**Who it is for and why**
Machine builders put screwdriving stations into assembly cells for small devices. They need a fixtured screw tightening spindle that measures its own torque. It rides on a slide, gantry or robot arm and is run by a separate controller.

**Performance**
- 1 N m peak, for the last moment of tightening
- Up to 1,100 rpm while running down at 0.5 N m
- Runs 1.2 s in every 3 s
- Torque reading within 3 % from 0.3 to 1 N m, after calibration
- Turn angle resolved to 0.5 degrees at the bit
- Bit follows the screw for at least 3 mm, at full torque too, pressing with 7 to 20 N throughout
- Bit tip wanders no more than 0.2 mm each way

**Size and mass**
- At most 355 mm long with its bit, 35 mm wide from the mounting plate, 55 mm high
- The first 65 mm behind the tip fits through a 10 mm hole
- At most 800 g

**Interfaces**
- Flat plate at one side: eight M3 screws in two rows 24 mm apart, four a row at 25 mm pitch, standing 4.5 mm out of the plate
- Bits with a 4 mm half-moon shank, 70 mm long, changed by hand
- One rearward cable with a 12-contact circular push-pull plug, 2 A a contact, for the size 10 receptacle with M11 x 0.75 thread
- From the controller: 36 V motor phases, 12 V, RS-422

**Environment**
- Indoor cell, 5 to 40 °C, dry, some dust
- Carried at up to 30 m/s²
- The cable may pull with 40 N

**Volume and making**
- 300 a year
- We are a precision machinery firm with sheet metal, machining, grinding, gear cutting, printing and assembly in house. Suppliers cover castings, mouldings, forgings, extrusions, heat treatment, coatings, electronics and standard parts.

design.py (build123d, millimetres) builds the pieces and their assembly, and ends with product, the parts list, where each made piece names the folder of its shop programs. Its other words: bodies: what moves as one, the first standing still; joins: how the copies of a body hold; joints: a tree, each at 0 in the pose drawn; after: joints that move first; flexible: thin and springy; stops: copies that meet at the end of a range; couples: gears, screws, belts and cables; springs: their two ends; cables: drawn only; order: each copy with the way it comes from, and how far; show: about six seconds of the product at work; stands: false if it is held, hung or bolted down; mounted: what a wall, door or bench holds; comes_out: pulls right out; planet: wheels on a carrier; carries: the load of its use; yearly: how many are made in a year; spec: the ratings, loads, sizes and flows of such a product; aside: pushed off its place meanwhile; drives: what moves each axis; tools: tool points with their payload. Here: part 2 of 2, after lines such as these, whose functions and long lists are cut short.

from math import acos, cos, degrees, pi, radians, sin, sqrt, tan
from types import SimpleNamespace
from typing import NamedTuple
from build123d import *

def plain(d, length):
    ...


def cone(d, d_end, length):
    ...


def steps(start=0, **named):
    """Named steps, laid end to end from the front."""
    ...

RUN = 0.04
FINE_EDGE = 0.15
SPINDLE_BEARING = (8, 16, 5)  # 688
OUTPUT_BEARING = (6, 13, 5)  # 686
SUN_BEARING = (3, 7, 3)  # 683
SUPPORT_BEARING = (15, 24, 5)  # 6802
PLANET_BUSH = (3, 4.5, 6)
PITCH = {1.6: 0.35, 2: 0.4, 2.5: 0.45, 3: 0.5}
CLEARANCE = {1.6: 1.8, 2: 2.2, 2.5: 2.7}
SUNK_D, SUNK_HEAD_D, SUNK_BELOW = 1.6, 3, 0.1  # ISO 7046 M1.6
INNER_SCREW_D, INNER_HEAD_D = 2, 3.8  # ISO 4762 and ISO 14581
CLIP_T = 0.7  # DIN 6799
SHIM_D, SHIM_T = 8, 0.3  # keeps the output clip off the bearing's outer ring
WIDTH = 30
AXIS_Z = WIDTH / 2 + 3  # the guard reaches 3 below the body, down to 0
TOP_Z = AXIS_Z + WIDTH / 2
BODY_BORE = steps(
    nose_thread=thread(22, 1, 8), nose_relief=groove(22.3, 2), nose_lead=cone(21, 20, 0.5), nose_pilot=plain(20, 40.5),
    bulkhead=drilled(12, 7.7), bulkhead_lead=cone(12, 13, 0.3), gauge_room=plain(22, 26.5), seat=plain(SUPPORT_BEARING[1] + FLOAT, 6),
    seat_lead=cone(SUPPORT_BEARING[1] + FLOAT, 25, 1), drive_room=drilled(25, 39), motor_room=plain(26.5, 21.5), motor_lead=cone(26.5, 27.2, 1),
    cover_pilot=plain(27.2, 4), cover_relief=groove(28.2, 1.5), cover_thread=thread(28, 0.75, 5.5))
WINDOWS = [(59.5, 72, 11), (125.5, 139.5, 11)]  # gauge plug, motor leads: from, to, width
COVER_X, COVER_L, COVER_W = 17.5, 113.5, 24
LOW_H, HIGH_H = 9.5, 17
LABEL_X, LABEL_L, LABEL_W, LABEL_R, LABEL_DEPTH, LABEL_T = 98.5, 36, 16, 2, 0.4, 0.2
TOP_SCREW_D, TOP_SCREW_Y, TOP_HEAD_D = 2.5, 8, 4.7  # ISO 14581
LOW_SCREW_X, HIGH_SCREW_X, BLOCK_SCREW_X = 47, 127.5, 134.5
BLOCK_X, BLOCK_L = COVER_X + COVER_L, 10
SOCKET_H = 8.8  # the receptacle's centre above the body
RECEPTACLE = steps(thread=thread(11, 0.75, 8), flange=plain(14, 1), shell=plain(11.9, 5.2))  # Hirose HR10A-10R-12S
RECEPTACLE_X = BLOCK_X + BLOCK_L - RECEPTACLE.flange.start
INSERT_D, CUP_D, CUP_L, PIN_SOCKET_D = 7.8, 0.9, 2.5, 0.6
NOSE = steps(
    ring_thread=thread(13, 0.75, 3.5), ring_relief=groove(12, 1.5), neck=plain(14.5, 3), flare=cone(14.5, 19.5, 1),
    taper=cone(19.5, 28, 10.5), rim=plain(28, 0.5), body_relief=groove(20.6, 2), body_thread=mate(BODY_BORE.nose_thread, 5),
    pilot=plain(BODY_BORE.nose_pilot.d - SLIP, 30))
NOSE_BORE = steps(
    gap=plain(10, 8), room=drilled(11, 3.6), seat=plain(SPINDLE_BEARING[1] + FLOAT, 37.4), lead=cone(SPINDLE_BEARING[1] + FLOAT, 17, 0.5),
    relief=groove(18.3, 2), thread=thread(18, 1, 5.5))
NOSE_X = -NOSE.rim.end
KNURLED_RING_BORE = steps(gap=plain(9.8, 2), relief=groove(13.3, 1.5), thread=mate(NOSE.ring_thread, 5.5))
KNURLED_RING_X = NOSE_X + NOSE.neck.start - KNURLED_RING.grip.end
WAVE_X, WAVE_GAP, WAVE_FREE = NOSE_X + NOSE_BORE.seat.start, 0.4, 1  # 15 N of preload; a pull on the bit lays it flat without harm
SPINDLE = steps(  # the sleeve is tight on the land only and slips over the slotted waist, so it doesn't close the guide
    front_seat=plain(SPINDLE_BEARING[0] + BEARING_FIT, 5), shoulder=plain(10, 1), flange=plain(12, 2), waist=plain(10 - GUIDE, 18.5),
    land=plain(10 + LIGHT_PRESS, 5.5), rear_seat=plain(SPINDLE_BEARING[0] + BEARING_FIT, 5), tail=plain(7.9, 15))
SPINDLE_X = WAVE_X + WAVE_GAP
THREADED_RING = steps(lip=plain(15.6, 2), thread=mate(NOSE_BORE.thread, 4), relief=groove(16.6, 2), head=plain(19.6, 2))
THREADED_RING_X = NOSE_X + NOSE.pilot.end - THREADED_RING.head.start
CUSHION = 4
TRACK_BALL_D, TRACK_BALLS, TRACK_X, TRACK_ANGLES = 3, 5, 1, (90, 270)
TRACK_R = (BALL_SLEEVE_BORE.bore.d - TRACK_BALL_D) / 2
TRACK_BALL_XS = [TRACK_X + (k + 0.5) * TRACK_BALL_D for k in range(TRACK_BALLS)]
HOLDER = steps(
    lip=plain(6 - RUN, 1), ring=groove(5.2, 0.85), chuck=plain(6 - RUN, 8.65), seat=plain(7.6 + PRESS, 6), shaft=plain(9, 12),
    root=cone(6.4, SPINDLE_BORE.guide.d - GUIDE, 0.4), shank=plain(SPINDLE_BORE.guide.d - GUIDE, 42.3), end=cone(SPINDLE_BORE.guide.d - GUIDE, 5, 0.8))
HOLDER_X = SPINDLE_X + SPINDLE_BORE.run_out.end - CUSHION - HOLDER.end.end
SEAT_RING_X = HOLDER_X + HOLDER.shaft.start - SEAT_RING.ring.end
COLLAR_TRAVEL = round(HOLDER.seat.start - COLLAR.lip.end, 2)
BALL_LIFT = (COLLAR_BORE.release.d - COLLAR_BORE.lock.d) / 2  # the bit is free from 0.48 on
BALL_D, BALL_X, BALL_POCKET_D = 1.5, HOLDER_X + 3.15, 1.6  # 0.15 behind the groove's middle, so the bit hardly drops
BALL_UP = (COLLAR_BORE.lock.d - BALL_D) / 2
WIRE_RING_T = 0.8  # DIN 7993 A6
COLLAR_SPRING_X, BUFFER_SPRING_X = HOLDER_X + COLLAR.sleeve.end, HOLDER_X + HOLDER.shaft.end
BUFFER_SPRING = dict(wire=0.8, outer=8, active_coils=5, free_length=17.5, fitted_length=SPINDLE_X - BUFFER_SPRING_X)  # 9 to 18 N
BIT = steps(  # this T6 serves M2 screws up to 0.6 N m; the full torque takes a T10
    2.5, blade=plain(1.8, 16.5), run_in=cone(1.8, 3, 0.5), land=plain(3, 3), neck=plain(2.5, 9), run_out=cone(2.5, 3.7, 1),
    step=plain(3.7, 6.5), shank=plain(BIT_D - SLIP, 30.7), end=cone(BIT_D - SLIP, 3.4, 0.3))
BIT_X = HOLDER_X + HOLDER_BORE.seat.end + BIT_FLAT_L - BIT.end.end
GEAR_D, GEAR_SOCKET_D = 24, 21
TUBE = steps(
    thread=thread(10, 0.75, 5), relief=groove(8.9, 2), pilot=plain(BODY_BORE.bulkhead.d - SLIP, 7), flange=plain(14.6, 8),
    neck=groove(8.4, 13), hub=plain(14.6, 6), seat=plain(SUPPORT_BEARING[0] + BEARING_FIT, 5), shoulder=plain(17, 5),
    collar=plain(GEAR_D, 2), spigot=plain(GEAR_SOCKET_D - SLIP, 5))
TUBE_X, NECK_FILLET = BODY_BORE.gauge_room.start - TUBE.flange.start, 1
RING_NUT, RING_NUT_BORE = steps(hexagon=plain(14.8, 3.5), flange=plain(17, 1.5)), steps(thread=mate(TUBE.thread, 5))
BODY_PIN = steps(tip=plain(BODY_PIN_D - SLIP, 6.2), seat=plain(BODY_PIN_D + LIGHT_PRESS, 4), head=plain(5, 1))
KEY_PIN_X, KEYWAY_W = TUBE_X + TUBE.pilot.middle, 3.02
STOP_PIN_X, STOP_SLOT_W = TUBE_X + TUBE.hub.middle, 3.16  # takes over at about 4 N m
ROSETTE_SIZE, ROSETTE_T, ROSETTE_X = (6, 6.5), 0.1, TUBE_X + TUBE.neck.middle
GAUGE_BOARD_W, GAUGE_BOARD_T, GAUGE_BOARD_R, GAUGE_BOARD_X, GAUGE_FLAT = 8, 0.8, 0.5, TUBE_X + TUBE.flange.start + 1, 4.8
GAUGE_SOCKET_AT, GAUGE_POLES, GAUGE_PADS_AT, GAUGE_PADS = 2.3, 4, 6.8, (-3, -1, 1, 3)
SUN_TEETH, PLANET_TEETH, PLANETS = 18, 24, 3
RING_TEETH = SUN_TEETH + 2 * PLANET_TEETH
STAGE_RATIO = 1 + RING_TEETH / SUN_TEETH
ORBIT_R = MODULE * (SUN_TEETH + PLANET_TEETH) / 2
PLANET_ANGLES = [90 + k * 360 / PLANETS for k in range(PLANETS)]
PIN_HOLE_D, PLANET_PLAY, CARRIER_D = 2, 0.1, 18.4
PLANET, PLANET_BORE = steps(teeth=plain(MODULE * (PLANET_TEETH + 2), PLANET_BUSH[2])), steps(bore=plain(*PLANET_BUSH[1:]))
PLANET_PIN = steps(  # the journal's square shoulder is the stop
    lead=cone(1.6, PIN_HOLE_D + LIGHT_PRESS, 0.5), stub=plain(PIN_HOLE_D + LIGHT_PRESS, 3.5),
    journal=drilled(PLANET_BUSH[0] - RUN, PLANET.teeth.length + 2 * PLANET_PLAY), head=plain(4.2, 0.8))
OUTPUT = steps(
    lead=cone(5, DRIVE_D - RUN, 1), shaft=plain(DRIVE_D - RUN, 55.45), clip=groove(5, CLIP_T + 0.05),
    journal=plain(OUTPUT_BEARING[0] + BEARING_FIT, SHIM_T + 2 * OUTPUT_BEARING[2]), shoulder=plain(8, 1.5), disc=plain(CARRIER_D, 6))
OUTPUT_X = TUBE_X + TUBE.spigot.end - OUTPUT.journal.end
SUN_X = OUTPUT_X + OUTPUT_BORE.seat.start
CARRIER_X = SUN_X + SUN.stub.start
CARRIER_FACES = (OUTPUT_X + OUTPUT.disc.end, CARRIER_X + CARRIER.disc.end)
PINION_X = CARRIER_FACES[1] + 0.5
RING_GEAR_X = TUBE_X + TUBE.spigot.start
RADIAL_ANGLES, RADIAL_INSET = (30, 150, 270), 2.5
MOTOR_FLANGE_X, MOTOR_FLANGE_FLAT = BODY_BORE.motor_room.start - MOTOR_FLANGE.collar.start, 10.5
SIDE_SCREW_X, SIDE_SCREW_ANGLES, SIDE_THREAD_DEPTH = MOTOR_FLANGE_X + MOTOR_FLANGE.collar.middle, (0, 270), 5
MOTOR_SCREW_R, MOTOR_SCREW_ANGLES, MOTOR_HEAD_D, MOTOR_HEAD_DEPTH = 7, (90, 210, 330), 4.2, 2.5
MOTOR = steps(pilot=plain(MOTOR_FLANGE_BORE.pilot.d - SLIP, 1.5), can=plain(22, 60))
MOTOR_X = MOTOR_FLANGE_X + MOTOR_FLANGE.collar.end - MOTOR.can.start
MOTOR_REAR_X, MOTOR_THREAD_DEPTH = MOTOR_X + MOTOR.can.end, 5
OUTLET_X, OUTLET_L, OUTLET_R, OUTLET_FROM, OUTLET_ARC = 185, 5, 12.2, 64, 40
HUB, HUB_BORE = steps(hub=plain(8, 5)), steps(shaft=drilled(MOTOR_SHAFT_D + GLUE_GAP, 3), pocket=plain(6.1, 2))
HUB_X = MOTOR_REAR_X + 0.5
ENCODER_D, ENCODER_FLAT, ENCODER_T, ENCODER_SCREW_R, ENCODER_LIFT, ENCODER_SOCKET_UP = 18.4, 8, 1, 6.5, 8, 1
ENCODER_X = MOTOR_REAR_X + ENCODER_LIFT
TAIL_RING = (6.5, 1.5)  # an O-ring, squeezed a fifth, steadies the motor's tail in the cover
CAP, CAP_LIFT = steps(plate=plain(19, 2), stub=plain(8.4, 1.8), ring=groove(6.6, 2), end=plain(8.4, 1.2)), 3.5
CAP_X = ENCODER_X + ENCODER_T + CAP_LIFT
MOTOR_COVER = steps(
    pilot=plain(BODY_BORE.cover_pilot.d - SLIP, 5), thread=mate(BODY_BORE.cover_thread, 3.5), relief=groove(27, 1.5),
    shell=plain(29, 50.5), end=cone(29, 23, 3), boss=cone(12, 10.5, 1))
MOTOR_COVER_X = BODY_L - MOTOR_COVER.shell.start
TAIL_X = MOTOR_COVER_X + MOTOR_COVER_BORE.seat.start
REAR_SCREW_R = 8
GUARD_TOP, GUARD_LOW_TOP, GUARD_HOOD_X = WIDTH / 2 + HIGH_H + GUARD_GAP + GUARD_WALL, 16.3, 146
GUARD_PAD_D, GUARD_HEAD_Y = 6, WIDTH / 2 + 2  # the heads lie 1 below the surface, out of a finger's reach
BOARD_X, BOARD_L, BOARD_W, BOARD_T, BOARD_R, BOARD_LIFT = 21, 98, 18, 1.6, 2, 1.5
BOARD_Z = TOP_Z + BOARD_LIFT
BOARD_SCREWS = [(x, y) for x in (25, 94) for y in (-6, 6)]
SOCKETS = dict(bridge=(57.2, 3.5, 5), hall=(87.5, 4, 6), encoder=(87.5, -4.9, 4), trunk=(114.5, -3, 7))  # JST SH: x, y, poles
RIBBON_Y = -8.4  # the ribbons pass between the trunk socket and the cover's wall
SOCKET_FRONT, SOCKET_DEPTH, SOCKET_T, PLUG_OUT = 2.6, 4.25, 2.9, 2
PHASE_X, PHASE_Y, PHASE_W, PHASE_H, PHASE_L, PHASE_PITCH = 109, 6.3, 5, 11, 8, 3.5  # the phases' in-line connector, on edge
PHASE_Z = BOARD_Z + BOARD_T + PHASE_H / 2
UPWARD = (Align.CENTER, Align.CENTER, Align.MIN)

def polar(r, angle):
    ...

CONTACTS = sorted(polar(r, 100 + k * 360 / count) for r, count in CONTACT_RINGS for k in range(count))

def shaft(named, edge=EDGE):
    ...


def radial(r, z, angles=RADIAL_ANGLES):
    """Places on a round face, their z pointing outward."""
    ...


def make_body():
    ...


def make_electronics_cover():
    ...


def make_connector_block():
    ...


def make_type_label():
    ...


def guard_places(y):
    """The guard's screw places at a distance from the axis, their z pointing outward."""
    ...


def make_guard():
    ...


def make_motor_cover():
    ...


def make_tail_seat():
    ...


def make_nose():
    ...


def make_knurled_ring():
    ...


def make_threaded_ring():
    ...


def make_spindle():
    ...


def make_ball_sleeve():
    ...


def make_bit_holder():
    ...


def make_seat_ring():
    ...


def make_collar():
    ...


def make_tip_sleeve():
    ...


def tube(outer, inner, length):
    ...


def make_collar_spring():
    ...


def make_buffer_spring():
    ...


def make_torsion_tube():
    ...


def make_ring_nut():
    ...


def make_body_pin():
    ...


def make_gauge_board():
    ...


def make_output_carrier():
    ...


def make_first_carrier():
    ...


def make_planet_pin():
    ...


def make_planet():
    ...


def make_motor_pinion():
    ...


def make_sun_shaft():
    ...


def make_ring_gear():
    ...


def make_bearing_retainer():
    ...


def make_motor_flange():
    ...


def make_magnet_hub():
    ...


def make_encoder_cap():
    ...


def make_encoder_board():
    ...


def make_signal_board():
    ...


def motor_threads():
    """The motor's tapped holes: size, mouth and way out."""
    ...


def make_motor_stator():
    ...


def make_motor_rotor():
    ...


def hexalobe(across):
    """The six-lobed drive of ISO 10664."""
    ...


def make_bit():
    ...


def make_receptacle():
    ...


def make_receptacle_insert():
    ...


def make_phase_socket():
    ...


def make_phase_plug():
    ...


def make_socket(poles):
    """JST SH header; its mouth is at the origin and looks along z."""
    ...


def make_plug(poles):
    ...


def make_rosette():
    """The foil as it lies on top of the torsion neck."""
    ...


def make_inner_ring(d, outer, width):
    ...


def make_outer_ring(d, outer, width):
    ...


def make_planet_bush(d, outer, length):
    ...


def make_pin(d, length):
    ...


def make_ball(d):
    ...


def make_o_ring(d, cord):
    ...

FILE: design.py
def make_wire_ring():
    with BuildPart() as ring:
        with BuildSketch(Plane.XZ), Locations(((HOLDER.ring.d + WIRE_RING_T) / 2, 0)):
            Circle(WIRE_RING_T / 2)
        revolve(axis=Axis.Z, revolution_arc=340)
    return ring.part


def make_clip(d, outer):
    with BuildPart() as clip:
        add(tube(outer, d, CLIP_T))
        Box(outer, 0.7 * d, 2, align=(Align.MIN, Align.CENTER, Align.CENTER), mode=Mode.SUBTRACT)
    return clip.part


def make_wave_washer():
    """Three waves, drawn at their free height."""
    thickness, count = 0.2, 24
    swing, sunk = (WAVE_FREE - thickness) / 2, (WAVE_FREE - WAVE_GAP) / 2
    rims = [Edge.make_spline([Vector(*polar(r, 360 * k / count), swing * (1 - cos(6 * pi * k / count)) - sunk) for k in range(count)], periodic=True)
            for r in (6.5, 7.85)]
    with BuildPart() as washer:
        add(Solid.extrude(Face.make_surface_from_curves(*rims), (0, 0, thickness)))
    return washer.part


def make_cap_screw(length):
    with BuildPart() as screw:
        revolve(shaft(steps(-length, shank=plain(INNER_SCREW_D, length)), 0.24), Axis.Z)
        Cylinder(INNER_HEAD_D / 2, 2, align=UPWARD)
        with BuildSketch(Plane.XY.offset(2)):
            RegularPolygon(0.75, 6, major_radius=False)
        extrude(amount=-1.1, mode=Mode.SUBTRACT)
    return screw.part


def sunk_section(d, head_d, length):
    head = (head_d - d) / 2
    return shaft(steps(-length, shank=plain(d, length - head), head=cone(d, head_d, head)), FINE_EDGE)


def make_lobed_screw(d, head_d, length):
    with BuildPart() as screw:
        revolve(sunk_section(d, head_d, length), Axis.Z)
        extrude(hexalobe({2: 1.75, 2.5: 2.4}[d]), -0.4 * d, mode=Mode.SUBTRACT)
    return screw.part


def make_sunk_screw(length):
    with BuildPart() as screw:
        revolve(sunk_section(SUNK_D, SUNK_HEAD_D, length), Axis.Z)
        for plane in (Plane.XZ, Plane.YZ):  # cross recess
            with BuildSketch(plane):
                Polygon((-0.85, 0), (-0.3, -0.8), (0.3, -0.8), (0.85, 0), align=None)
            extrude(amount=0.2, both=True, mode=Mode.SUBTRACT)
    return screw.part


def on_axis(x, turn=0):
    """The place of a round piece whose front end is at station x."""
    return Plane((x, 0, AXIS_Z), x_dir=(0, 1, 0), z_dir=(1, 0, 0)).location * Rot(0, 0, turn)


def spot(x, r=0, angle=90):
    y, z = polar(r, angle)
    return [x, y, AXIS_Z + z]


def socket_mouth(name):
    x, y, _ = SOCKETS[name]
    if name != "bridge":
        return Pos(x, y, BOARD_Z + BOARD_T + SOCKET_DEPTH) * Rot(0, 0, 90)
    return Plane((x + SOCKET_FRONT, y, BOARD_Z + BOARD_T + SOCKET_T / 2), x_dir=(0, 1, 0), z_dir=(1, 0, 0)).location


ENCODER_MOUTH = Pos(ENCODER_X + ENCODER_T + SOCKET_T / 2, 0, AXIS_Z + ENCODER_SOCKET_UP + SOCKET_FRONT) * Rot(0, 0, 90)
GAUGE_MOUTH = Pos(GAUGE_BOARD_X + GAUGE_SOCKET_AT, 0, AXIS_Z + GAUGE_FLAT + GAUGE_BOARD_T + SOCKET_DEPTH) * Rot(0, 0, 90)
PHASE_MOUTH = on_axis(PHASE_X) * Pos(PHASE_Y, PHASE_Z - AXIS_Z)
SPINDLE_BEARING_XS = (SPINDLE_X + SPINDLE.front_seat.start, SPINDLE_X + SPINDLE.rear_seat.start)
OUTPUT_BEARING_XS = [OUTPUT_X + OUTPUT.journal.start + SHIM_T + k * OUTPUT_BEARING[2] for k in range(2)]
MESH_TURN = 180 / PLANET_TEETH  # a planet's tooth enters the gaps of sun and ring

if __name__ == "__main__":
    planet, planet_pin, planet_bush = make_planet(), make_planet_pin(), make_planet_bush(*PLANET_BUSH)
    radial_screw, rear_screw = make_sunk_screw(4), make_sunk_screw(6)
    short_screw, long_screw = (make_lobed_screw(TOP_SCREW_D, TOP_HEAD_D, length) for length in (14, 20))
    side_screw, encoder_screw = (make_lobed_screw(INNER_SCREW_D, INNER_HEAD_D, length) for length in (6, 18))
    board_screw, motor_screw = make_cap_screw(6), make_cap_screw(8)
    track_ball, body_pin = make_ball(TRACK_BALL_D), make_body_pin()
    assembly = Compound(children=[
        on_axis(0) * make_body(),  # Body-1
        Pos(COVER_X, 0, TOP_Z) * make_electronics_cover(),  # Electronics cover-1
        Pos(0, 0, AXIS_Z) * make_guard(),  # Guard-1
        *[Pos(0, 0, AXIS_Z) * place * side_screw for place in guard_places(GUARD_HEAD_Y - SUNK_BELOW)],  # Guard screw
        Pos(LABEL_X, 0, AXIS_Z + GUARD_TOP - LABEL_DEPTH) * make_type_label(),  # Type label-1
        on_axis(BLOCK_X) * Pos(0, WIDTH / 2) * make_connector_block(),  # Connector block-1
        *[Pos(LOW_SCREW_X, side * TOP_SCREW_Y, TOP_Z + LOW_H - SUNK_BELOW) * short_screw for side in (-1, 1)],  # Short cover screw
        *[Pos(x, side * TOP_SCREW_Y, TOP_Z + HIGH_H - SUNK_BELOW) * long_screw for x in (HIGH_SCREW_X, BLOCK_SCREW_X) for side in (-1, 1)],  # Long cover screw
        on_axis(RECEPTACLE_X) * Pos(0, WIDTH / 2 + SOCKET_H) * make_receptacle(),  # Receptacle-1
        on_axis(RECEPTACLE_X) * Pos(0, WIDTH / 2 + SOCKET_H) * make_receptacle_insert(),  # Receptacle insert-1
        on_axis(MOTOR_COVER_X) * make_motor_cover(),  # Motor cover-1
        on_axis(TAIL_X) * make_tail_seat(),  # Tail seat-1
        *[on_axis(MOTOR_COVER_X + MOTOR_COVER.end.end) * Pos(side * REAR_SCREW_R, 0) * rear_screw for side in (-1, 1)],  # Rear screw
        on_axis(NOSE_X) * make_nose(),  # Nose-1
        on_axis(KNURLED_RING_X) * make_knurled_ring(),  # Knurled ring-1
        on_axis(WAVE_X) * make_wave_washer(),  # Wave washer-1
        *[on_axis(x) * make_inner_ring(*SPINDLE_BEARING) for x in SPINDLE_BEARING_XS],  # Spindle bearing inner
        *[on_axis(x) * make_outer_ring(*SPINDLE_BEARING) for x in SPINDLE_BEARING_XS],  # Spindle bearing outer
        on_axis(THREADED_RING_X) * make_threaded_ring(),  # Threaded ring-1
        on_axis(SPINDLE_X) * make_spindle(),  # Spindle-1
        on_axis(SPINDLE_X + SPINDLE.flange.end) * make_ball_sleeve(),  # Ball sleeve-1
        *[Pos(*spot(x, TRACK_R, a)) * track_ball for a in TRACK_ANGLES for x in TRACK_BALL_XS],  # Track ball
        on_axis(BUFFER_SPRING_X) * make_buffer_spring(),  # Buffer spring-1
        on_axis(HOLDER_X) * make_bit_holder(),  # Bit holder-1
        on_axis(SEAT_RING_X) * make_seat_ring(),  # Seat ring-1
        on_axis(COLLAR_SPRING_X) * make_collar_spring(),  # Collar spring-1
        on_axis(HOLDER_X) * make_collar(),  # Collar-1
        Pos(BALL_X, 0, AXIS_Z + BALL_UP) * make_ball(BALL_D),  # Locking ball-1
        on_axis(HOLDER_X + HOLDER.ring.start + WIRE_RING_T / 2) * make_wire_ring(),  # Snap ring-1
        on_axis(BIT_X) * make_bit(),  # Bit-1
        on_axis(BIT_X + BIT.blade.start) * make_tip_sleeve(),  # Tip sleeve-1
        on_axis(TUBE_X) * make_torsion_tube(),  # Torsion tube-1
        on_axis(BODY_BORE.bulkhead.start - RING_NUT.flange.end) * make_ring_nut(),  # Ring nut-1
        Pos(KEY_PIN_X, 0, TOP_Z - BODY_PIN.head.start) * body_pin,  # Key pin-1
        Pos(STOP_PIN_X, 0, TOP_Z - BODY_PIN.head.start) * body_pin,  # Overload pin-1
        *[on_axis(ROSETTE_X, turn) * make_rosette() for turn in (-90, 90)],  # Shear rosette
        Pos(GAUGE_BOARD_X, 0, AXIS_Z + GAUGE_FLAT) * make_gauge_board(),  # Gauge board-1
        GAUGE_MOUTH * make_socket(GAUGE_POLES),  # Gauge socket-1
        GAUGE_MOUTH * make_plug(GAUGE_POLES),  # Gauge plug-1
        on_axis(TUBE_X + TUBE.seat.start) * make_inner_ring(*SUPPORT_BEARING),  # Support bearing inner-1
        on_axis(TUBE_X + TUBE.seat.start) * make_outer_ring(*SUPPORT_BEARING),  # Support bearing outer-1
        on_axis(OUTPUT_X) * make_output_carrier(),  # Output carrier-1
        *[on_axis(x) * make_inner_ring(*OUTPUT_BEARING) for x in OUTPUT_BEARING_XS],  # Output bearing inner
        *[on_axis(x) * make_outer_ring(*OUTPUT_BEARING) for x in OUTPUT_BEARING_XS],  # Output bearing outer
        on_axis(OUTPUT_X + OUTPUT.journal.start) * tube(SHIM_D, OUTPUT_BEARING[0] + RUN, SHIM_T),  # Output shim-1
        on_axis(OUTPUT_X + OUTPUT.clip.end - CLIP_T) * make_clip(5, 11),  # Output clip-1
        on_axis(TUBE_X + TUBE.spigot.end) * make_bearing_retainer(),  # Bearing retainer-1
        on_axis(RING_GEAR_X) * make_ring_gear(),  # Ring gear-1
        *[on_axis(x - PLANET_PIN.stub.end, a) * Pos(ORBIT_R, 0) * planet_pin for x in CARRIER_FACES for a in PLANET_ANGLES],  # Planet pin
        *[on_axis(x + PLANET_PLAY, a) * Pos(ORBIT_R, 0) * Rot(0, 0, MESH_TURN) * planet for x in CARRIER_FACES for a in PLANET_ANGLES],  # Planet
        *[on_axis(x + PLANET_PLAY, a) * Pos(ORBIT_R, 0) * planet_bush for x in CARRIER_FACES for a in PLANET_ANGLES],  # Planet bush
        on_axis(SUN_X) * make_inner_ring(*SUN_BEARING),  # Sun bearing inner-1
        on_axis(SUN_X) * make_outer_ring(*SUN_BEARING),  # Sun bearing outer-1
        on_axis(SUN_X, PLANET_ANGLES[0]) * make_sun_shaft(),  # Sun shaft-1
        on_axis(CARRIER_X) * make_first_carrier(),  # First carrier-1
        on_axis(PINION_X, PLANET_ANGLES[0]) * make_motor_pinion(),  # Motor pinion-1
        on_axis(MOTOR_FLANGE_X) * make_motor_flange(),  # Motor flange-1
        *[on_axis(RING_GEAR_X) * place * radial_screw for place in radial(GEAR_D / 2 - SUNK_BELOW, RADIAL_INSET)],  # Radial screw
        *[on_axis(0) * place * side_screw for place in radial(WIDTH / 2 - SUNK_BELOW, SIDE_SCREW_X, SIDE_SCREW_ANGLES)],  # Side screw
        *[on_axis(MOTOR_FLANGE_X + MOTOR_HEAD_DEPTH, a) * Pos(MOTOR_SCREW_R, 0) * Rot(180, 0, 0) * motor_screw for a in MOTOR_SCREW_ANGLES],  # Flange screw
        on_axis(MOTOR_X) * make_motor_stator(),  # Motor stator-1
        on_axis(PINION_X, PLANET_ANGLES[0]) * make_motor_rotor(),  # Motor rotor-1
        on_axis(HUB_X) * make_magnet_hub(),  # Magnet hub-1
        on_axis(HUB_X + HUB_BORE.pocket.start) * make_pin(6, 2.5),  # Magnet-1
        *[on_axis(MOTOR_REAR_X) * Pos(side * ENCODER_SCREW_R, 0) * tube(4, CLEARANCE[INNER_SCREW_D], ENCODER_LIFT) for side in (-1, 1)],  # Long spacer
        on_axis(ENCODER_X) * make_encoder_board(),  # Encoder board-1
        *[on_axis(ENCODER_X + ENCODER_T) * Pos(side * ENCODER_SCREW_R, 0) * tube(4, CLEARANCE[INNER_SCREW_D], CAP_LIFT) for side in (-1, 1)],  # Cap spacer
        *[on_axis(CAP_X + CAP.plate.end - SUNK_BELOW) * Pos(side * ENCODER_SCREW_R, 0) * encoder_screw for side in (-1, 1)],  # Long board screw
        on_axis(CAP_X) * make_encoder_cap(),  # Encoder cap-1
        on_axis(CAP_X + CAP.ring.middle) * make_o_ring(*TAIL_RING),  # Tail ring-1
        *[Pos(x, y, TOP_Z) * tube(4, CLEARANCE[INNER_SCREW_D], BOARD_LIFT) for x, y in BOARD_SCREWS],  # Short spacer
        Pos(BOARD_X, 0, BOARD_Z) * make_signal_board(),  # Signal board-1
        *[Pos(x, y, BOARD_Z + BOARD_T) * board_screw for x, y in BOARD_SCREWS],  # Short board screw
        socket_mouth("bridge") * make_socket(SOCKETS["bridge"][2]),  # Bridge socket-1
        socket_mouth("bridge") * make_plug(SOCKETS["bridge"][2]),  # Bridge plug-1
        socket_mouth("hall") * make_socket(SOCKETS["hall"][2]),  # Hall socket-1
        socket_mouth("hall") * make_plug(SOCKETS["hall"][2]),  # Hall plug-1
        socket_mouth("trunk") * make_socket(SOCKETS["trunk"][2]),  # Trunk socket-1
        socket_mouth("trunk") * make_plug(SOCKETS["trunk"][2]),  # Trunk plug-1
        *[mouth * make_socket(SOCKETS["encoder"][2]) for mouth in (socket_mouth("encoder"), ENCODER_MOUTH)],  # Encoder socket
        *[mouth * make_plug(SOCKETS["encoder"][2]) for mouth in (socket_mouth("encoder"), ENCODER_MOUTH)],  # Encoder plug
        PHASE_MOUTH * make_phase_socket(),  # Phase socket-1
        PHASE_MOUTH * make_phase_plug(),  # Phase plug-1
    ])


FORWARD, REARWARD, UP, DOWN, ACROSS = [-1, 0, 0], [1, 0, 0], [0, 0, 1], [0, 0, -1], [0, 1, 0]
ALUMINIUM, STAINLESS, HARD_STAINLESS = "aluminium 6061-T6", "stainless steel 303", "stainless steel 420"
ALLOY_STEEL, BEARING_STEEL = "alloy steel 42CrMo4", "bearing steel 100Cr6"
SATIN = "satin anodised aluminium"
MOTOR_NAME = ("brushless motor 22 x 60, 36 V 75 W, 13.6 mNm/A, 0.8 ohm, 25000 rpm free, 30 mNm rated at 24000 rpm, 65 mNm peak at 4.8 A, "
              "with Hall sensors, thermistor and rear shaft")
RECEPTACLE_NAME = "circular push-pull receptacle Hirose HR10A-10R-12S, M11x0.75, 12 solder contacts, 2 A 100 V"
TRACK_BALL_NUMBERS = range(1, len(TRACK_ANGLES) * TRACK_BALLS + 1)


def copies(name, *numbers):
    return [f"{name}-{n}" for n in numbers]


def threads(outside=None, inside=None):
    return [{"male": male, "d": s.d, "pitch": s.pitch, "from": [0, 0, s.start], "to": [0, 0, s.end]}
            for named, male in ((outside, True), (inside, False)) if named for s in vars(named).values() if s.pitch]


def made(name, material, finish, outside=None, inside=None):
    cut = threads(outside, inside)
    return {name: {"folder": name.lower().replace(" ", "_"), "material": material, "finish": finish, **({"threads": cut} if cut else {})}}


def screw(standard, d, length, head_d):
    return {"bought": f"{standard} M{d}x{length}", "material": "stainless steel 304", "finish": "stainless steel",
            "threads": [{"male": True, "d": d, "pitch": PITCH[d], "from": [0, 0, (d - head_d) / 2], "to": [0, 0, -length]}]}


def rings(name, number=1):
    return [f"{name} bearing inner-{number}", f"{name} bearing outer-{number}"]


def put(what, way=None, travel=0):
    return {"put": [what] if isinstance(what, str) else what, **({"from": way, "travel": travel} if way else {})}


def put_radial(name, angles):
    return [put(f"{name}-{k + 1}", [0, *polar(1, a)], 8) for k, a in enumerate(angles)]


def cable(d, finish, *points):
    return {"d": d, "finish": finish, "through": [["frame", list(at), way] for at, way in points]}


def plug_back(mouth, across=0):
    return tuple((mouth * Pos(across, 0, PLUG_OUT)).position)


def along_motor(y, d):
    """From the motor's lead outlet along its can, over the flange's flat, and up through the rear window into the block's channel."""
    z = AXIS_Z + sqrt(((MOTOR.can.d + d) / 2 + 0.05) ** 2 - y ** 2)
    return [((OUTLET_X, y, z), FORWARD), ((WINDOWS[1][1], y, z), FORWARD), ((BLOCK_X, y, TOP_Z + 0.8), [-1, 0, 0.45])]


def phase_wire(k, colour):
    """Its turn is the length that lets the plug be led out of the window before the motor goes in."""
    y, z, front = 2.05 + 1.1 * k, PHASE_Z + (k - 1) * PHASE_PITCH, PHASE_X - PHASE_L
    lane = max(z, PHASE_Z - 2.8)
    return cable(1.1, f"{colour} plastic", *along_motor(y, 1.1), ((122, 1.5 + 0.8 * k, TOP_Z + 4.3 + 0.6 * k), [-1, 0, 0.4]), ((111, 2.7, lane), FORWARD),
                 ((front - 0.5, PHASE_Y - 7.4, lane), FORWARD), ((front - 4.2, PHASE_Y - 3.7, lane), ACROSS), ((front, PHASE_Y, z), REARWARD))


def to_plug(name, z):
    """A ribbon's way from the block's channel along the cover's wall, and down into its plug."""
    x, y, top = plug_back(socket_mouth(name))
    return [((124, -4, TOP_Z + 3.5), [-1, -0.3, 0.35]), ((115, RIBBON_Y, z), FORWARD), ((105, RIBBON_Y, z + 2), FORWARD),
            ((x + 4, y, top + 4), FORWARD), ((x, y, top), DOWN)]


def cup(contact):
    return (RECEPTACLE_X - CUP_L, contact[0], TOP_Z + SOCKET_H + contact[1]), FORWARD


def trunk_wire(k, contact):
    x, y, z = plug_back(socket_mouth("trunk"), k - (SOCKETS["trunk"][2] - 1) / 2)
    return cable(0.7, "white plastic", cup(contact), ((x + 3.2, y, z + 3.2), FORWARD), ((x, y, z), DOWN))


def phase_tail(k, contact):
    """Two of these end in each contact of the phase socket."""
    end = (PHASE_X + PHASE_L, PHASE_Y, PHASE_Z + (k // 2 - 1) * PHASE_PITCH + 0.8 * (k % 2) - 0.4)
    return cable(0.8, f"{PHASE_COLOURS[k // 2]} plastic", cup(contact), (end, FORWARD))


def gauge_lead(side, tab, pad):
    """From a rosette's tab up the neck to a pad of the gauge board."""
    r, top = TUBE.neck.d / 2, AXIS_Z + GAUGE_FLAT + GAUGE_BOARD_T
    x = ROSETTE_X - 1.2 + 0.6 * tab
    return cable(0.2, "copper", (spot(x, r + 0.25, 90 - 55 * side), [0, *polar(1, 90 + 35 * side)]), (spot(x - 0.5, r + 0.5, 90 - 28 * side), [-0.6, -side, 0.7]),
                 ((GAUGE_BOARD_X + GAUGE_BOARD_W + 0.3, pad, top + 0.4), FORWARD), ((GAUGE_BOARD_X + GAUGE_PADS_AT, pad, top + 0.15), FORWARD))


# The servo amplifier, both supplies, their fuses and the stop circuit are in the separate controller; the stop button cuts the 36 V there.
# 36 V phases, 2.3 A rated; 4.8 A peak for 0.3 s, which is 3.9 A rms in a phase: two 2 A contacts and two AWG 26 wires for each phase
#   -> in-line connector -> three AWG 24 PTFE leads -> motor. No brake, no fan.
# 12 V, 0.08 A, and two RS-422 pairs: six contacts -> six trunk wires -> signal board. Its microcontroller sends angle, Hall state, torque
#   and motor heat 20,000 times a second with a check sum; the controller stops the motor if they fail.
# 5 V, 0.03 A from the signal board: Hall sensors and thermistor (six-way ribbon), encoder board (four-way ribbon).
# 3.3 V, 0.05 A from the signal board: its own chips, and the bridge, 10 mA (screened cable, to the instrumentation amplifier).
# Earth: cable screen -> receptacle's shell -> bare thread and foot of the block -> body -> motor flange and can, the signal board's frame pad,
#   and nose -> spindle bearings, which have conductive grease -> bit.
# A thin shrink sleeve keeps the leads on the motor can, 0.5 clear of the cover, and a coat of silicone seals rosettes and gauge leads;
#   neither is drawn
PHASE_COLOURS = ("red", "black", "yellow")
CABLES = [
    *[phase_wire(k, colour) for k, colour in enumerate(PHASE_COLOURS)],
    *[phase_tail(k, contact) for k, contact in enumerate(sorted(CONTACTS[6:], key=lambda contact: contact[1]))],
    *[trunk_wire(k, contact) for k, contact in enumerate(CONTACTS[:6])],
    cable(0.7, "grey plastic", *along_motor(-0.4, 0.7), *to_plug("hall", TOP_Z + 10.5)),
    cable(0.7, "blue plastic", (plug_back(ENCODER_MOUTH), UP), (spot(ENCODER_X - 2, 11.4), FORWARD), (spot(MOTOR_REAR_X, 11.4, 110), FORWARD),
          *along_motor(-3.7, 0.7), *to_plug("encoder", TOP_Z + 6.5)),
    cable(1.4, "black plastic", (plug_back(GAUGE_MOUTH), UP), ((65, -3, BOARD_Z + 0.5), [0.6, -0.45, 0.7]), ((72, -5.5, TOP_Z + 6), REARWARD),
          ((76.5, -1, TOP_Z + 6), ACROSS), ((72, SOCKETS["bridge"][1], TOP_Z + 6), FORWARD), (plug_back(socket_mouth("bridge")), FORWARD)),
    # Each rosette is one half of the bridge: two leads to the supply pads, one to its own signal pad
    *[gauge_lead(side, tab, pad) for side, pads in ((-1, GAUGE_PADS[:3]), (1, GAUGE_PADS[:0:-1])) for tab, pad in enumerate(pads)],
]

product = {
    "name": "Transducerized screw tightening spindle, 1 N m",
    "yearly": 300,
    "pieces": {
        **made("Body", ALUMINIUM, SATIN, inside=BODY_BORE),
        **made("Electronics cover", ALUMINIUM, SATIN),
        "Connector block": {"folder": "connector_block", "material": ALUMINIUM, "finish": SATIN, "threads": [
            {"male": False, "d": RECEPTACLE.thread.d, "pitch": RECEPTACLE.thread.pitch, "from": [0, SOCKET_H, 0], "to": [0, SOCKET_H, BLOCK_L]}]},
        **made("Type label", "PET", "#d9dadf plastic"),
        **made("Guard", "PA6", "black plastic"),
        **made("Motor cover", ALUMINIUM, "black anodised", MOTOR_COVER),
        **made("Tail seat", ALUMINIUM, "aluminium"),
        **made("Nose", STAINLESS, "stainless steel", NOSE, NOSE_BORE),
        **made("Knurled ring", STAINLESS, "stainless steel", inside=KNURLED_RING_BORE),
        **made("Threaded ring", "brass C360", "brass", THREADED_RING),
        **made("Spindle", BEARING_STEEL, "steel"),
        **made("Ball sleeve", BEARING_STEEL, "steel"),
        **made("Bit holder", HARD_STAINLESS, "stainless steel"),
        **made("Seat ring", STAINLESS, "stainless steel"),
        **made("Collar", HARD_STAINLESS, "stainless steel"),
        **made("Collar spring", "stainless steel 304", "stainless steel"),
        **made("Buffer spring", "spring steel", "steel"),
        **made("Tip sleeve", "TPU", "#f2452f plastic"),
        **made("Torsion tube", "aluminium 7075-T6", "aluminium", TUBE),
        **made("Ring nut", STAINLESS, "stainless steel", inside=RING_NUT_BORE),
        **{name: {"folder": "body_pin", "material": BEARING_STEEL, "finish": "steel"} for name in ("Key pin", "Overload pin")},
        **made("Gauge board", "FR4", "green plastic"),
        **made("Output carrier", ALLOY_STEEL, "steel"),
        **made("First carrier", ALLOY_STEEL, "steel"),
        **made("Ring gear", ALLOY_STEEL, "steel"),
        **made("Planet", ALLOY_STEEL, "steel"),
        **made("Planet pin", BEARING_STEEL, "steel"),
        **made("Sun shaft", ALLOY_STEEL, "steel"),
        **made("Motor pinion", ALLOY_STEEL, "steel"),
        **made("Bearing retainer", "stainless steel 304", "stainless steel"),
        **made("Motor flange", ALUMINIUM, "aluminium"),
        **made("Magnet hub", "brass C360", "brass"),
        **made("Encoder cap", ALUMINIUM, "aluminium"),
        **made("Encoder board", "FR4", "green plastic"),
        **made("Signal board", "FR4", "green plastic"),
        "Motor stator": {"bought": MOTOR_NAME, "finish": "blackened steel", "material": "steel", "grams": 98, "threads": [
            {"male": False, "d": d, "pitch": PITCH[d], "from": list(mouth), "to": list(mouth - out * MOTOR_THREAD_DEPTH)} for d, mouth, out in motor_threads()]},
        "Motor rotor": {"bought": MOTOR_NAME, "finish": "steel", "material": "steel", "grams": 27},
        "Bit": {"bought": "screwdriver bit T6 x 70, 4 mm half-moon shank, hardened", "finish": "steel", "material": "tool steel", "grams": 4.4},
        "Receptacle": {"bought": RECEPTACLE_NAME, "finish": "nickel", "material": "brass", "grams": 5, "threads": threads(RECEPTACLE)},
        "Receptacle insert": {"bought": RECEPTACLE_NAME, "finish": "black plastic", "material": "PPS-GF40", "grams": 1},
        **{f"{name} bearing {ring}": {"bought": f"BEARING {number}"} for ring in ("inner", "outer")
           for name, number in (("Spindle", 688), ("Output", 686), ("Sun", 683), ("Support", 6802))},

        "Shear rosette": {"bought": "two-grid 90 degree shear rosette, 350 ohm foil strain gauge, temperature-matched to aluminium",
                          "finish": "#d9961e plastic", "material": "polyimide", "grams": 0.02},
        **{f"{name.title()} {half}": {"bought": f"JST SH {half}, {poles} poles, 1 A", "finish": "white plastic", "material": "PA6", "grams": 0.02 * poles}
           for name, (*_, poles) in {**SOCKETS, "gauge": [GAUGE_POLES]}.items() for half in ("socket", "plug")},
        **{f"Phase {half}": {"bought": f"keyed in-line {half} MR30, 3 poles, 15 A", "finish": "yellow plastic", "material": "PA6", "grams": 0.9}
           for half in ("socket", "plug")},
        "Planet bush": {"bought": "oil-filled sintered bronze bush 3 x 4.5 x 6", "finish": "bronze", "material": "sintered bronze", "grams": 0.35},
        "Magnet": {"bought": "encoder magnet 6 x 2.5, NdFeB N35H for 120 C, magnetised across its diameter", "finish": "nickel", "material": "steel", "grams": 0.53},
        "Wave washer": {"bought": "wave spring washer 13 x 15.7 x 0.2, 1.0 high, for bearing preload", "finish": "steel", "material": "spring steel",
                        "grams": 0.1, "flexible": True},
        "Snap ring": {"bought": "round wire snap ring DIN 7993 A6", "finish": "steel", "material": "spring steel", "grams": 0.07, "flexible": True},
        "Tail ring": {"bought": "ORING {}x{}".format(*TAIL_RING)},
        "Output shim": {"bought": f"shim washer {OUTPUT_BEARING[0]} x {SHIM_D} x {SHIM_T}", "finish": "steel", "material": "steel", "grams": 0.05},
        "Output clip": {"bought": "DIN6799 5"},
        "Locking ball": {"bought": "BALL 1.5"},
        "Track ball": {"bought": f"BALL {TRACK_BALL_D}"},
        "Short cover screw": screw("countersunk hexalobular screw ISO 14581", TOP_SCREW_D, 14, TOP_HEAD_D),
        "Long cover screw": screw("countersunk hexalobular screw ISO 14581", TOP_SCREW_D, 20, TOP_HEAD_D),
        "Radial screw": screw("countersunk cross recess screw ISO 7046", SUNK_D, 4, SUNK_HEAD_D),
        "Rear screw": screw("countersunk cross recess screw ISO 7046", SUNK_D, 6, SUNK_HEAD_D),
        "Short board screw": {"bought": "ISO4762 M2x6"},
        "Flange screw": {"bought": "ISO4762 M2x8"},
        "Side screw": screw("countersunk hexalobular screw ISO 14581", INNER_SCREW_D, 6, INNER_HEAD_D),
        "Guard screw": screw("countersunk hexalobular screw ISO 14581", INNER_SCREW_D, 6, INNER_HEAD_D),
        "Long board screw": screw("countersunk hexalobular screw ISO 14581", INNER_SCREW_D, 18, INNER_HEAD_D),
        "Short spacer": {"bought": "spacer sleeve 2.2 x 4 x 1.5", "finish": "brass", "material": "brass", "grams": 0.1},
        "Cap spacer": {"bought": "spacer sleeve 2.2 x 4 x 3.5", "finish": "brass", "material": "brass", "grams": 0.26},
        "Long spacer": {"bought": "spacer sleeve 2.2 x 4 x 8", "finish": "brass", "material": "brass", "grams": 0.6},
    },
    "bodies": {
        "frame": ["Body-1"],
        "spindle": ["Spindle-1", *copies("Spindle bearing inner", 1, 2), "Ball sleeve-1", *copies("Track ball", *TRACK_BALL_NUMBERS), "Buffer spring-1",
                    "Output carrier-1", *copies("Output bearing inner", 1, 2), "Output shim-1", "Output clip-1", "Sun bearing outer-1",
                    *copies("Planet pin", 1, 2, 3)],
        "holder": ["Bit holder-1", "Seat ring-1", "Snap ring-1", "Collar spring-1"],
        "collar": ["Collar-1"],
        "ball": ["Locking ball-1"],
        "bit": ["Bit-1", "Tip sleeve-1"],
        "first stage": ["First carrier-1", "Sun shaft-1", "Sun bearing inner-1", *copies("Planet pin", 4, 5, 6)],
        **{f"planet {n}": [f"Planet-{n}", f"Planet bush-{n}"] for n in range(1, 7)},
        "rotor": ["Motor rotor-1", "Motor pinion-1", "Magnet hub-1", "Magnet-1"],
    },
    "joins": [
        ["Ball sleeve-1", "Spindle-1", "press"], ["Seat ring-1", "Bit holder-1", "press"],
        # Removable thread locker; the nose, the receptacle and all screws get it too but aren't listed
        ["Threaded ring-1", "Nose-1", "glue"], ["Ring nut-1", "Torsion tube-1", "glue"],
        ["Tip sleeve-1", "Bit-1", "press"],
        *[[ring, "Spindle-1", "press"] for ring in copies("Spindle bearing inner", 1, 2)],
        *[[ring, "Output carrier-1", "press"] for ring in (*copies("Output bearing inner", 1, 2), "Sun bearing outer-1", *copies("Planet pin", 1, 2, 3))],
        *[[pin, "First carrier-1", "press"] for pin in ("Sun shaft-1", *copies("Planet pin", 4, 5, 6))],
        *[[f"Planet bush-{n}", f"Planet-{n}", "press"] for n in range(1, 7)],
        ["Motor pinion-1", "Motor rotor-1", "glue"], ["Magnet hub-1", "Motor rotor-1", "glue"], ["Magnet-1", "Magnet hub-1", "glue"],
        ["Support bearing inner-1", "Torsion tube-1", "press"],
        ["Key pin-1", "Body-1", "press"], ["Overload pin-1", "Body-1", "press"],
        *[[foil, "Torsion tube-1", "glue"] for foil in (*copies("Shear rosette", 1, 2), "Gauge board-1")],
        ["Gauge socket-1", "Gauge board-1", "solder"], ["Phase socket-1", "Signal board-1", "glue"],  # a dab of silicone
        *[[f"{name.title()} socket-1", "Signal board-1", "solder"] for name in SOCKETS], ["Encoder socket-2", "Encoder board-1", "solder"],
        # The plugs hold by their friction lock and come out by hand
        *[[f"{name.title()} plug-1", f"{name.title()} socket-1", "press"] for name in (*SOCKETS, "gauge", "phase")], ["Encoder plug-2", "Encoder socket-2", "press"],
        ["Type label-1", "Guard-1", "glue"],
    ],
    "joints": [
        {"name": "spindle", "type": "hinge", "on": "frame", "moves": "spindle", "at": spot(SPINDLE_BEARING_XS[0]), "axis": FORWARD},
        {"name": "cushion", "type": "slide", "on": "spindle", "moves": "holder", "at": spot(TRACK_X), "axis": REARWARD, "range": [0, CUSHION]},
        {"name": "collar", "type": "slide", "on": "holder", "moves": "collar", "at": spot(BALL_X), "axis": REARWARD, "range": [0, COLLAR_TRAVEL]},
        {"name": "ball", "type": "slide", "on": "holder", "moves": "ball", "at": spot(BALL_X, BALL_UP), "axis": UP, "range": [0, BALL_LIFT],
         "after": {"collar": COLLAR_TRAVEL}},
        {"name": "bit", "type": "slide", "on": "holder", "moves": "bit", "at": spot(BALL_X), "axis": FORWARD, "range": [0, 20], "comes_out": True,
         "after": {"collar": COLLAR_TRAVEL, "ball": BALL_LIFT}},
        {"name": "first stage", "type": "hinge", "on": "spindle", "moves": "first stage", "at": spot(SUN_X), "axis": FORWARD},
        *[{"name": f"planet {PLANETS * stage + k + 1}", "type": "hinge", "on": carrier, "moves": f"planet {PLANETS * stage + k + 1}",
           "at": spot(CARRIER_FACES[stage] + PLANET.teeth.middle, ORBIT_R, a), "axis": FORWARD}
          for stage, carrier in enumerate(("spindle", "first stage")) for k, a in enumerate(PLANET_ANGLES)],
        {"name": "rotor", "type": "hinge", "on": "frame", "moves": "rotor", "at": spot(MOTOR_X), "axis": FORWARD},
    ],
    "stops": [
        {"joint": "cushion", "at": 0, "between": ["Bit holder-1", f"Track ball-{TRACK_BALLS}"]},
        {"joint": "cushion", "at": CUSHION, "between": ["Bit holder-1", "Spindle-1"]},
        {"joint": "collar", "at": 0, "between": ["Collar-1", "Snap ring-1"]},
        {"joint": "collar", "at": COLLAR_TRAVEL, "between": ["Collar-1", "Bit holder-1"]},
    ],
    "couples": [
        *[{"follows": f"planet {n}", "drive": "spindle", "ratio": -RING_TEETH / PLANET_TEETH * (STAGE_RATIO if n > PLANETS else 1),
           "between": [f"Planet-{n}", "Ring gear-1"], "planet": True} for n in range(1, 7)],
        {"follows": "first stage", "drive": "spindle", "ratio": STAGE_RATIO - 1, "between": ["Sun shaft-1", "Planet-1"], "planet": True},
        {"follows": "rotor", "drive": "spindle", "ratio": STAGE_RATIO ** 2, "between": ["Motor pinion-1", "Planet-4"], "planet": True},
    ],
    "springs": [
        {"copy": "Buffer spring-1", "from": ["holder", spot(BUFFER_SPRING_X)], "to": ["spindle", spot(BUFFER_SPRING_X + BUFFER_SPRING["fitted_length"])]},
        {"copy": "Collar spring-1", "from": ["collar", spot(COLLAR_SPRING_X)], "to": ["holder", spot(SEAT_RING_X)]},
    ],
    # 30 and 65 mN m at the motor, times 21.8, at 80 % efficiency, give 0.52 and 1.13 N m; 24,000 rpm under rated load give 1,100.
    # The duty is S3 40 %: 1.2 s of running in 3 s, at most 9 W of mean loss, which warms the drive about 35 K on its fixture, without the guard.
    "drives": [{"joint": "spindle", "by": ["Motor stator-1", "Motor rotor-1"], "rated": 0.5, "peak": 1.0, "speed": 6600, "brake": False}],
    "tools": [{"on": "Bit-1", "at": spot(BIT_X), "payload_kg": 0.005}],
    "cables": CABLES,
    "order": [
        {"group": "gauge board", "steps": [put("Gauge board-1"), put("Gauge socket-1", UP, 8)]},
        {"group": "transducer", "steps": [
            put("Torsion tube-1"), put(rings("Support"), FORWARD, 50),
            put("Shear rosette-1", ACROSS, 15), put("Shear rosette-2", [0, -1, 0], 15), put("@gauge board", UP, 15)]},
        *[{"group": f"planet {n}", "steps": [put(f"Planet-{n}"), put(f"Planet bush-{n}", REARWARD, 8)]} for n in range(1, 7)],
        {"group": "output stage", "steps": [
            put("Output carrier-1"), put(rings("Sun"), REARWARD, 8),
            *[put(f"@planet {n}", REARWARD, 10) for n in (1, 2, 3)], put(copies("Planet pin", 1, 2, 3), REARWARD, 15),
            put("Bearing retainer-1", FORWARD, 70), put(rings("Output", 2), FORWARD, 70), put(rings("Output", 1), FORWARD, 70),
            put("Output shim-1", FORWARD, 70), put("Output clip-1", [0, -1, 0], 20)]},
        {"group": "input stage", "steps": [
            put("First carrier-1"), put("Sun shaft-1", FORWARD, 10),
            *[put(f"@planet {n}", REARWARD, 10) for n in (4, 5, 6)], put(copies("Planet pin", 4, 5, 6), REARWARD, 15)]},
        {"group": "motor", "steps": [
            put(["Motor stator-1", "Motor rotor-1"]), put("Motor pinion-1", FORWARD, 10),
            put("Motor flange-1", FORWARD, 20), put(copies("Flange screw", 1, 2, 3), FORWARD, 20),
            put("Magnet hub-1", REARWARD, 8), put("Magnet-1", REARWARD, 8), put(copies("Long spacer", 1, 2), REARWARD, 12),
            put("Encoder board-1", REARWARD, 10), put("Encoder socket-2", REARWARD, 10), put("Encoder plug-2", UP, 15),
            put(copies("Cap spacer", 1, 2), REARWARD, 8), put("Encoder cap-1", REARWARD, 10), put(copies("Long board screw", 1, 2), REARWARD, 25),
            put("Tail ring-1", REARWARD, 8)]},
        {"group": "drive", "steps": [
            put("@transducer"), put("@output stage", REARWARD, 75), put("Ring gear-1", REARWARD, 25), *put_radial("Radial screw", RADIAL_ANGLES),
            put("@input stage", REARWARD, 30)]},
        {"group": "chuck", "steps": [
            put("Bit holder-1"), put("Seat ring-1", FORWARD, 20), put("Collar spring-1", FORWARD, 20),
            put("Locking ball-1", UP, 6), put("Collar-1", FORWARD, 12),
            {**put("Snap ring-1", FORWARD, 5), "aside": {"Collar-1": [COLLAR_TRAVEL, 0, 0]}}]},
        {"group": "spindle", "steps": [
            put("Spindle-1"), put(rings("Spindle", 1), FORWARD, 8), put("Buffer spring-1", FORWARD, 5), put("@chuck", FORWARD, 50),
            *[put(f"Track ball-{n}", UP if n <= TRACK_BALLS else DOWN, 6) for n in TRACK_BALL_NUMBERS],
            put("Ball sleeve-1", REARWARD, 48), put(rings("Spindle", 2), REARWARD, 25)]},
        {"group": "nose", "steps": [
            put("Nose-1"), put("Wave washer-1", REARWARD, 50), put("@spindle", REARWARD, 90), put("Threaded ring-1", REARWARD, 18)]},
        {"group": "connector", "steps": [put("Connector block-1"), put(["Receptacle-1", "Receptacle insert-1"], REARWARD, 15)]},
        {"group": "board", "steps": [put("Signal board-1"), put([f"{name.title()} socket-1" for name in SOCKETS], UP, 8)]},
        {"group": "phase connector", "steps": [put("Phase socket-1"), put("Phase plug-1", FORWARD, 6)]},
        {"group": "motor cover", "steps": [put("Motor cover-1"), put("Tail seat-1", FORWARD, 65), put(copies("Rear screw", 1, 2), REARWARD, 10)]},
        put("Body-1"), put("@drive", REARWARD, 135), put(["Key pin-1", "Overload pin-1"], UP, 15), put("Ring nut-1", FORWARD, 55),
        put("@motor", REARWARD, 50), *put_radial("Side screw", SIDE_SCREW_ANGLES), put("@motor cover", REARWARD, 65),
        put("@nose", FORWARD, 50), put("Knurled ring-1", FORWARD, 40), put("Gauge plug-1", UP, 20),
        put(copies("Short spacer", 1, 2, 3, 4), UP, 5), put("@board", UP, 10), put(copies("Short board screw", 1, 2, 3, 4), UP, 15),
        put("@connector", UP, 20), put(copies("Long cover screw", 3, 4), UP, 25), put("@phase connector", UP, 20),
        {"put": ["Bridge plug-1"], "path": [[4, 0, 0], [0, 0, 20]]}, put(["Hall plug-1", "Encoder plug-1", "Trunk plug-1"], UP, 15),
        put("Electronics cover-1", UP, 20), put([*copies("Short cover screw", 1, 2), *copies("Long cover screw", 1, 2)], UP, 25),
        put("Guard-1", ACROSS, 45), put(copies("Guard screw", 1, 2, 3, 4), ACROSS, 15), put("Type label-1", UP, 5),
        {**put("Bit-1", FORWARD, 20), "aside": {"Collar-1": [COLLAR_TRAVEL, 0, 0], "Locking ball-1": [0, 0, BALL_LIFT]}},
        put("Tip sleeve-1", FORWARD, 22),
    ],
    "show": [
        {"move": {"cushion": CUSHION, "spindle": 90}, "seconds": 1.3},
        {"move": {"cushion": 1.5, "spindle": 1890}, "seconds": 2.6, "steady": True},
        {"move": {"spindle": 1935}, "seconds": 1.2},
        {"move": {"cushion": 0}, "seconds": 0.9},
    ],
    "carries": [{"on": ["Bit-1"], "newtons": 15, "way": REARWARD}],
    "stands": False,
    "mounted": ["Body-1"],
    "spec": {
        "grams": 670,
        "size": [324.5, 33, 53],
        "volts": 36,
        "watts": 75,
        "mates": [["Body-1", "M3"]],
        "loads": [{"joint": "spindle", "newton_metres": 1}],
    },
}
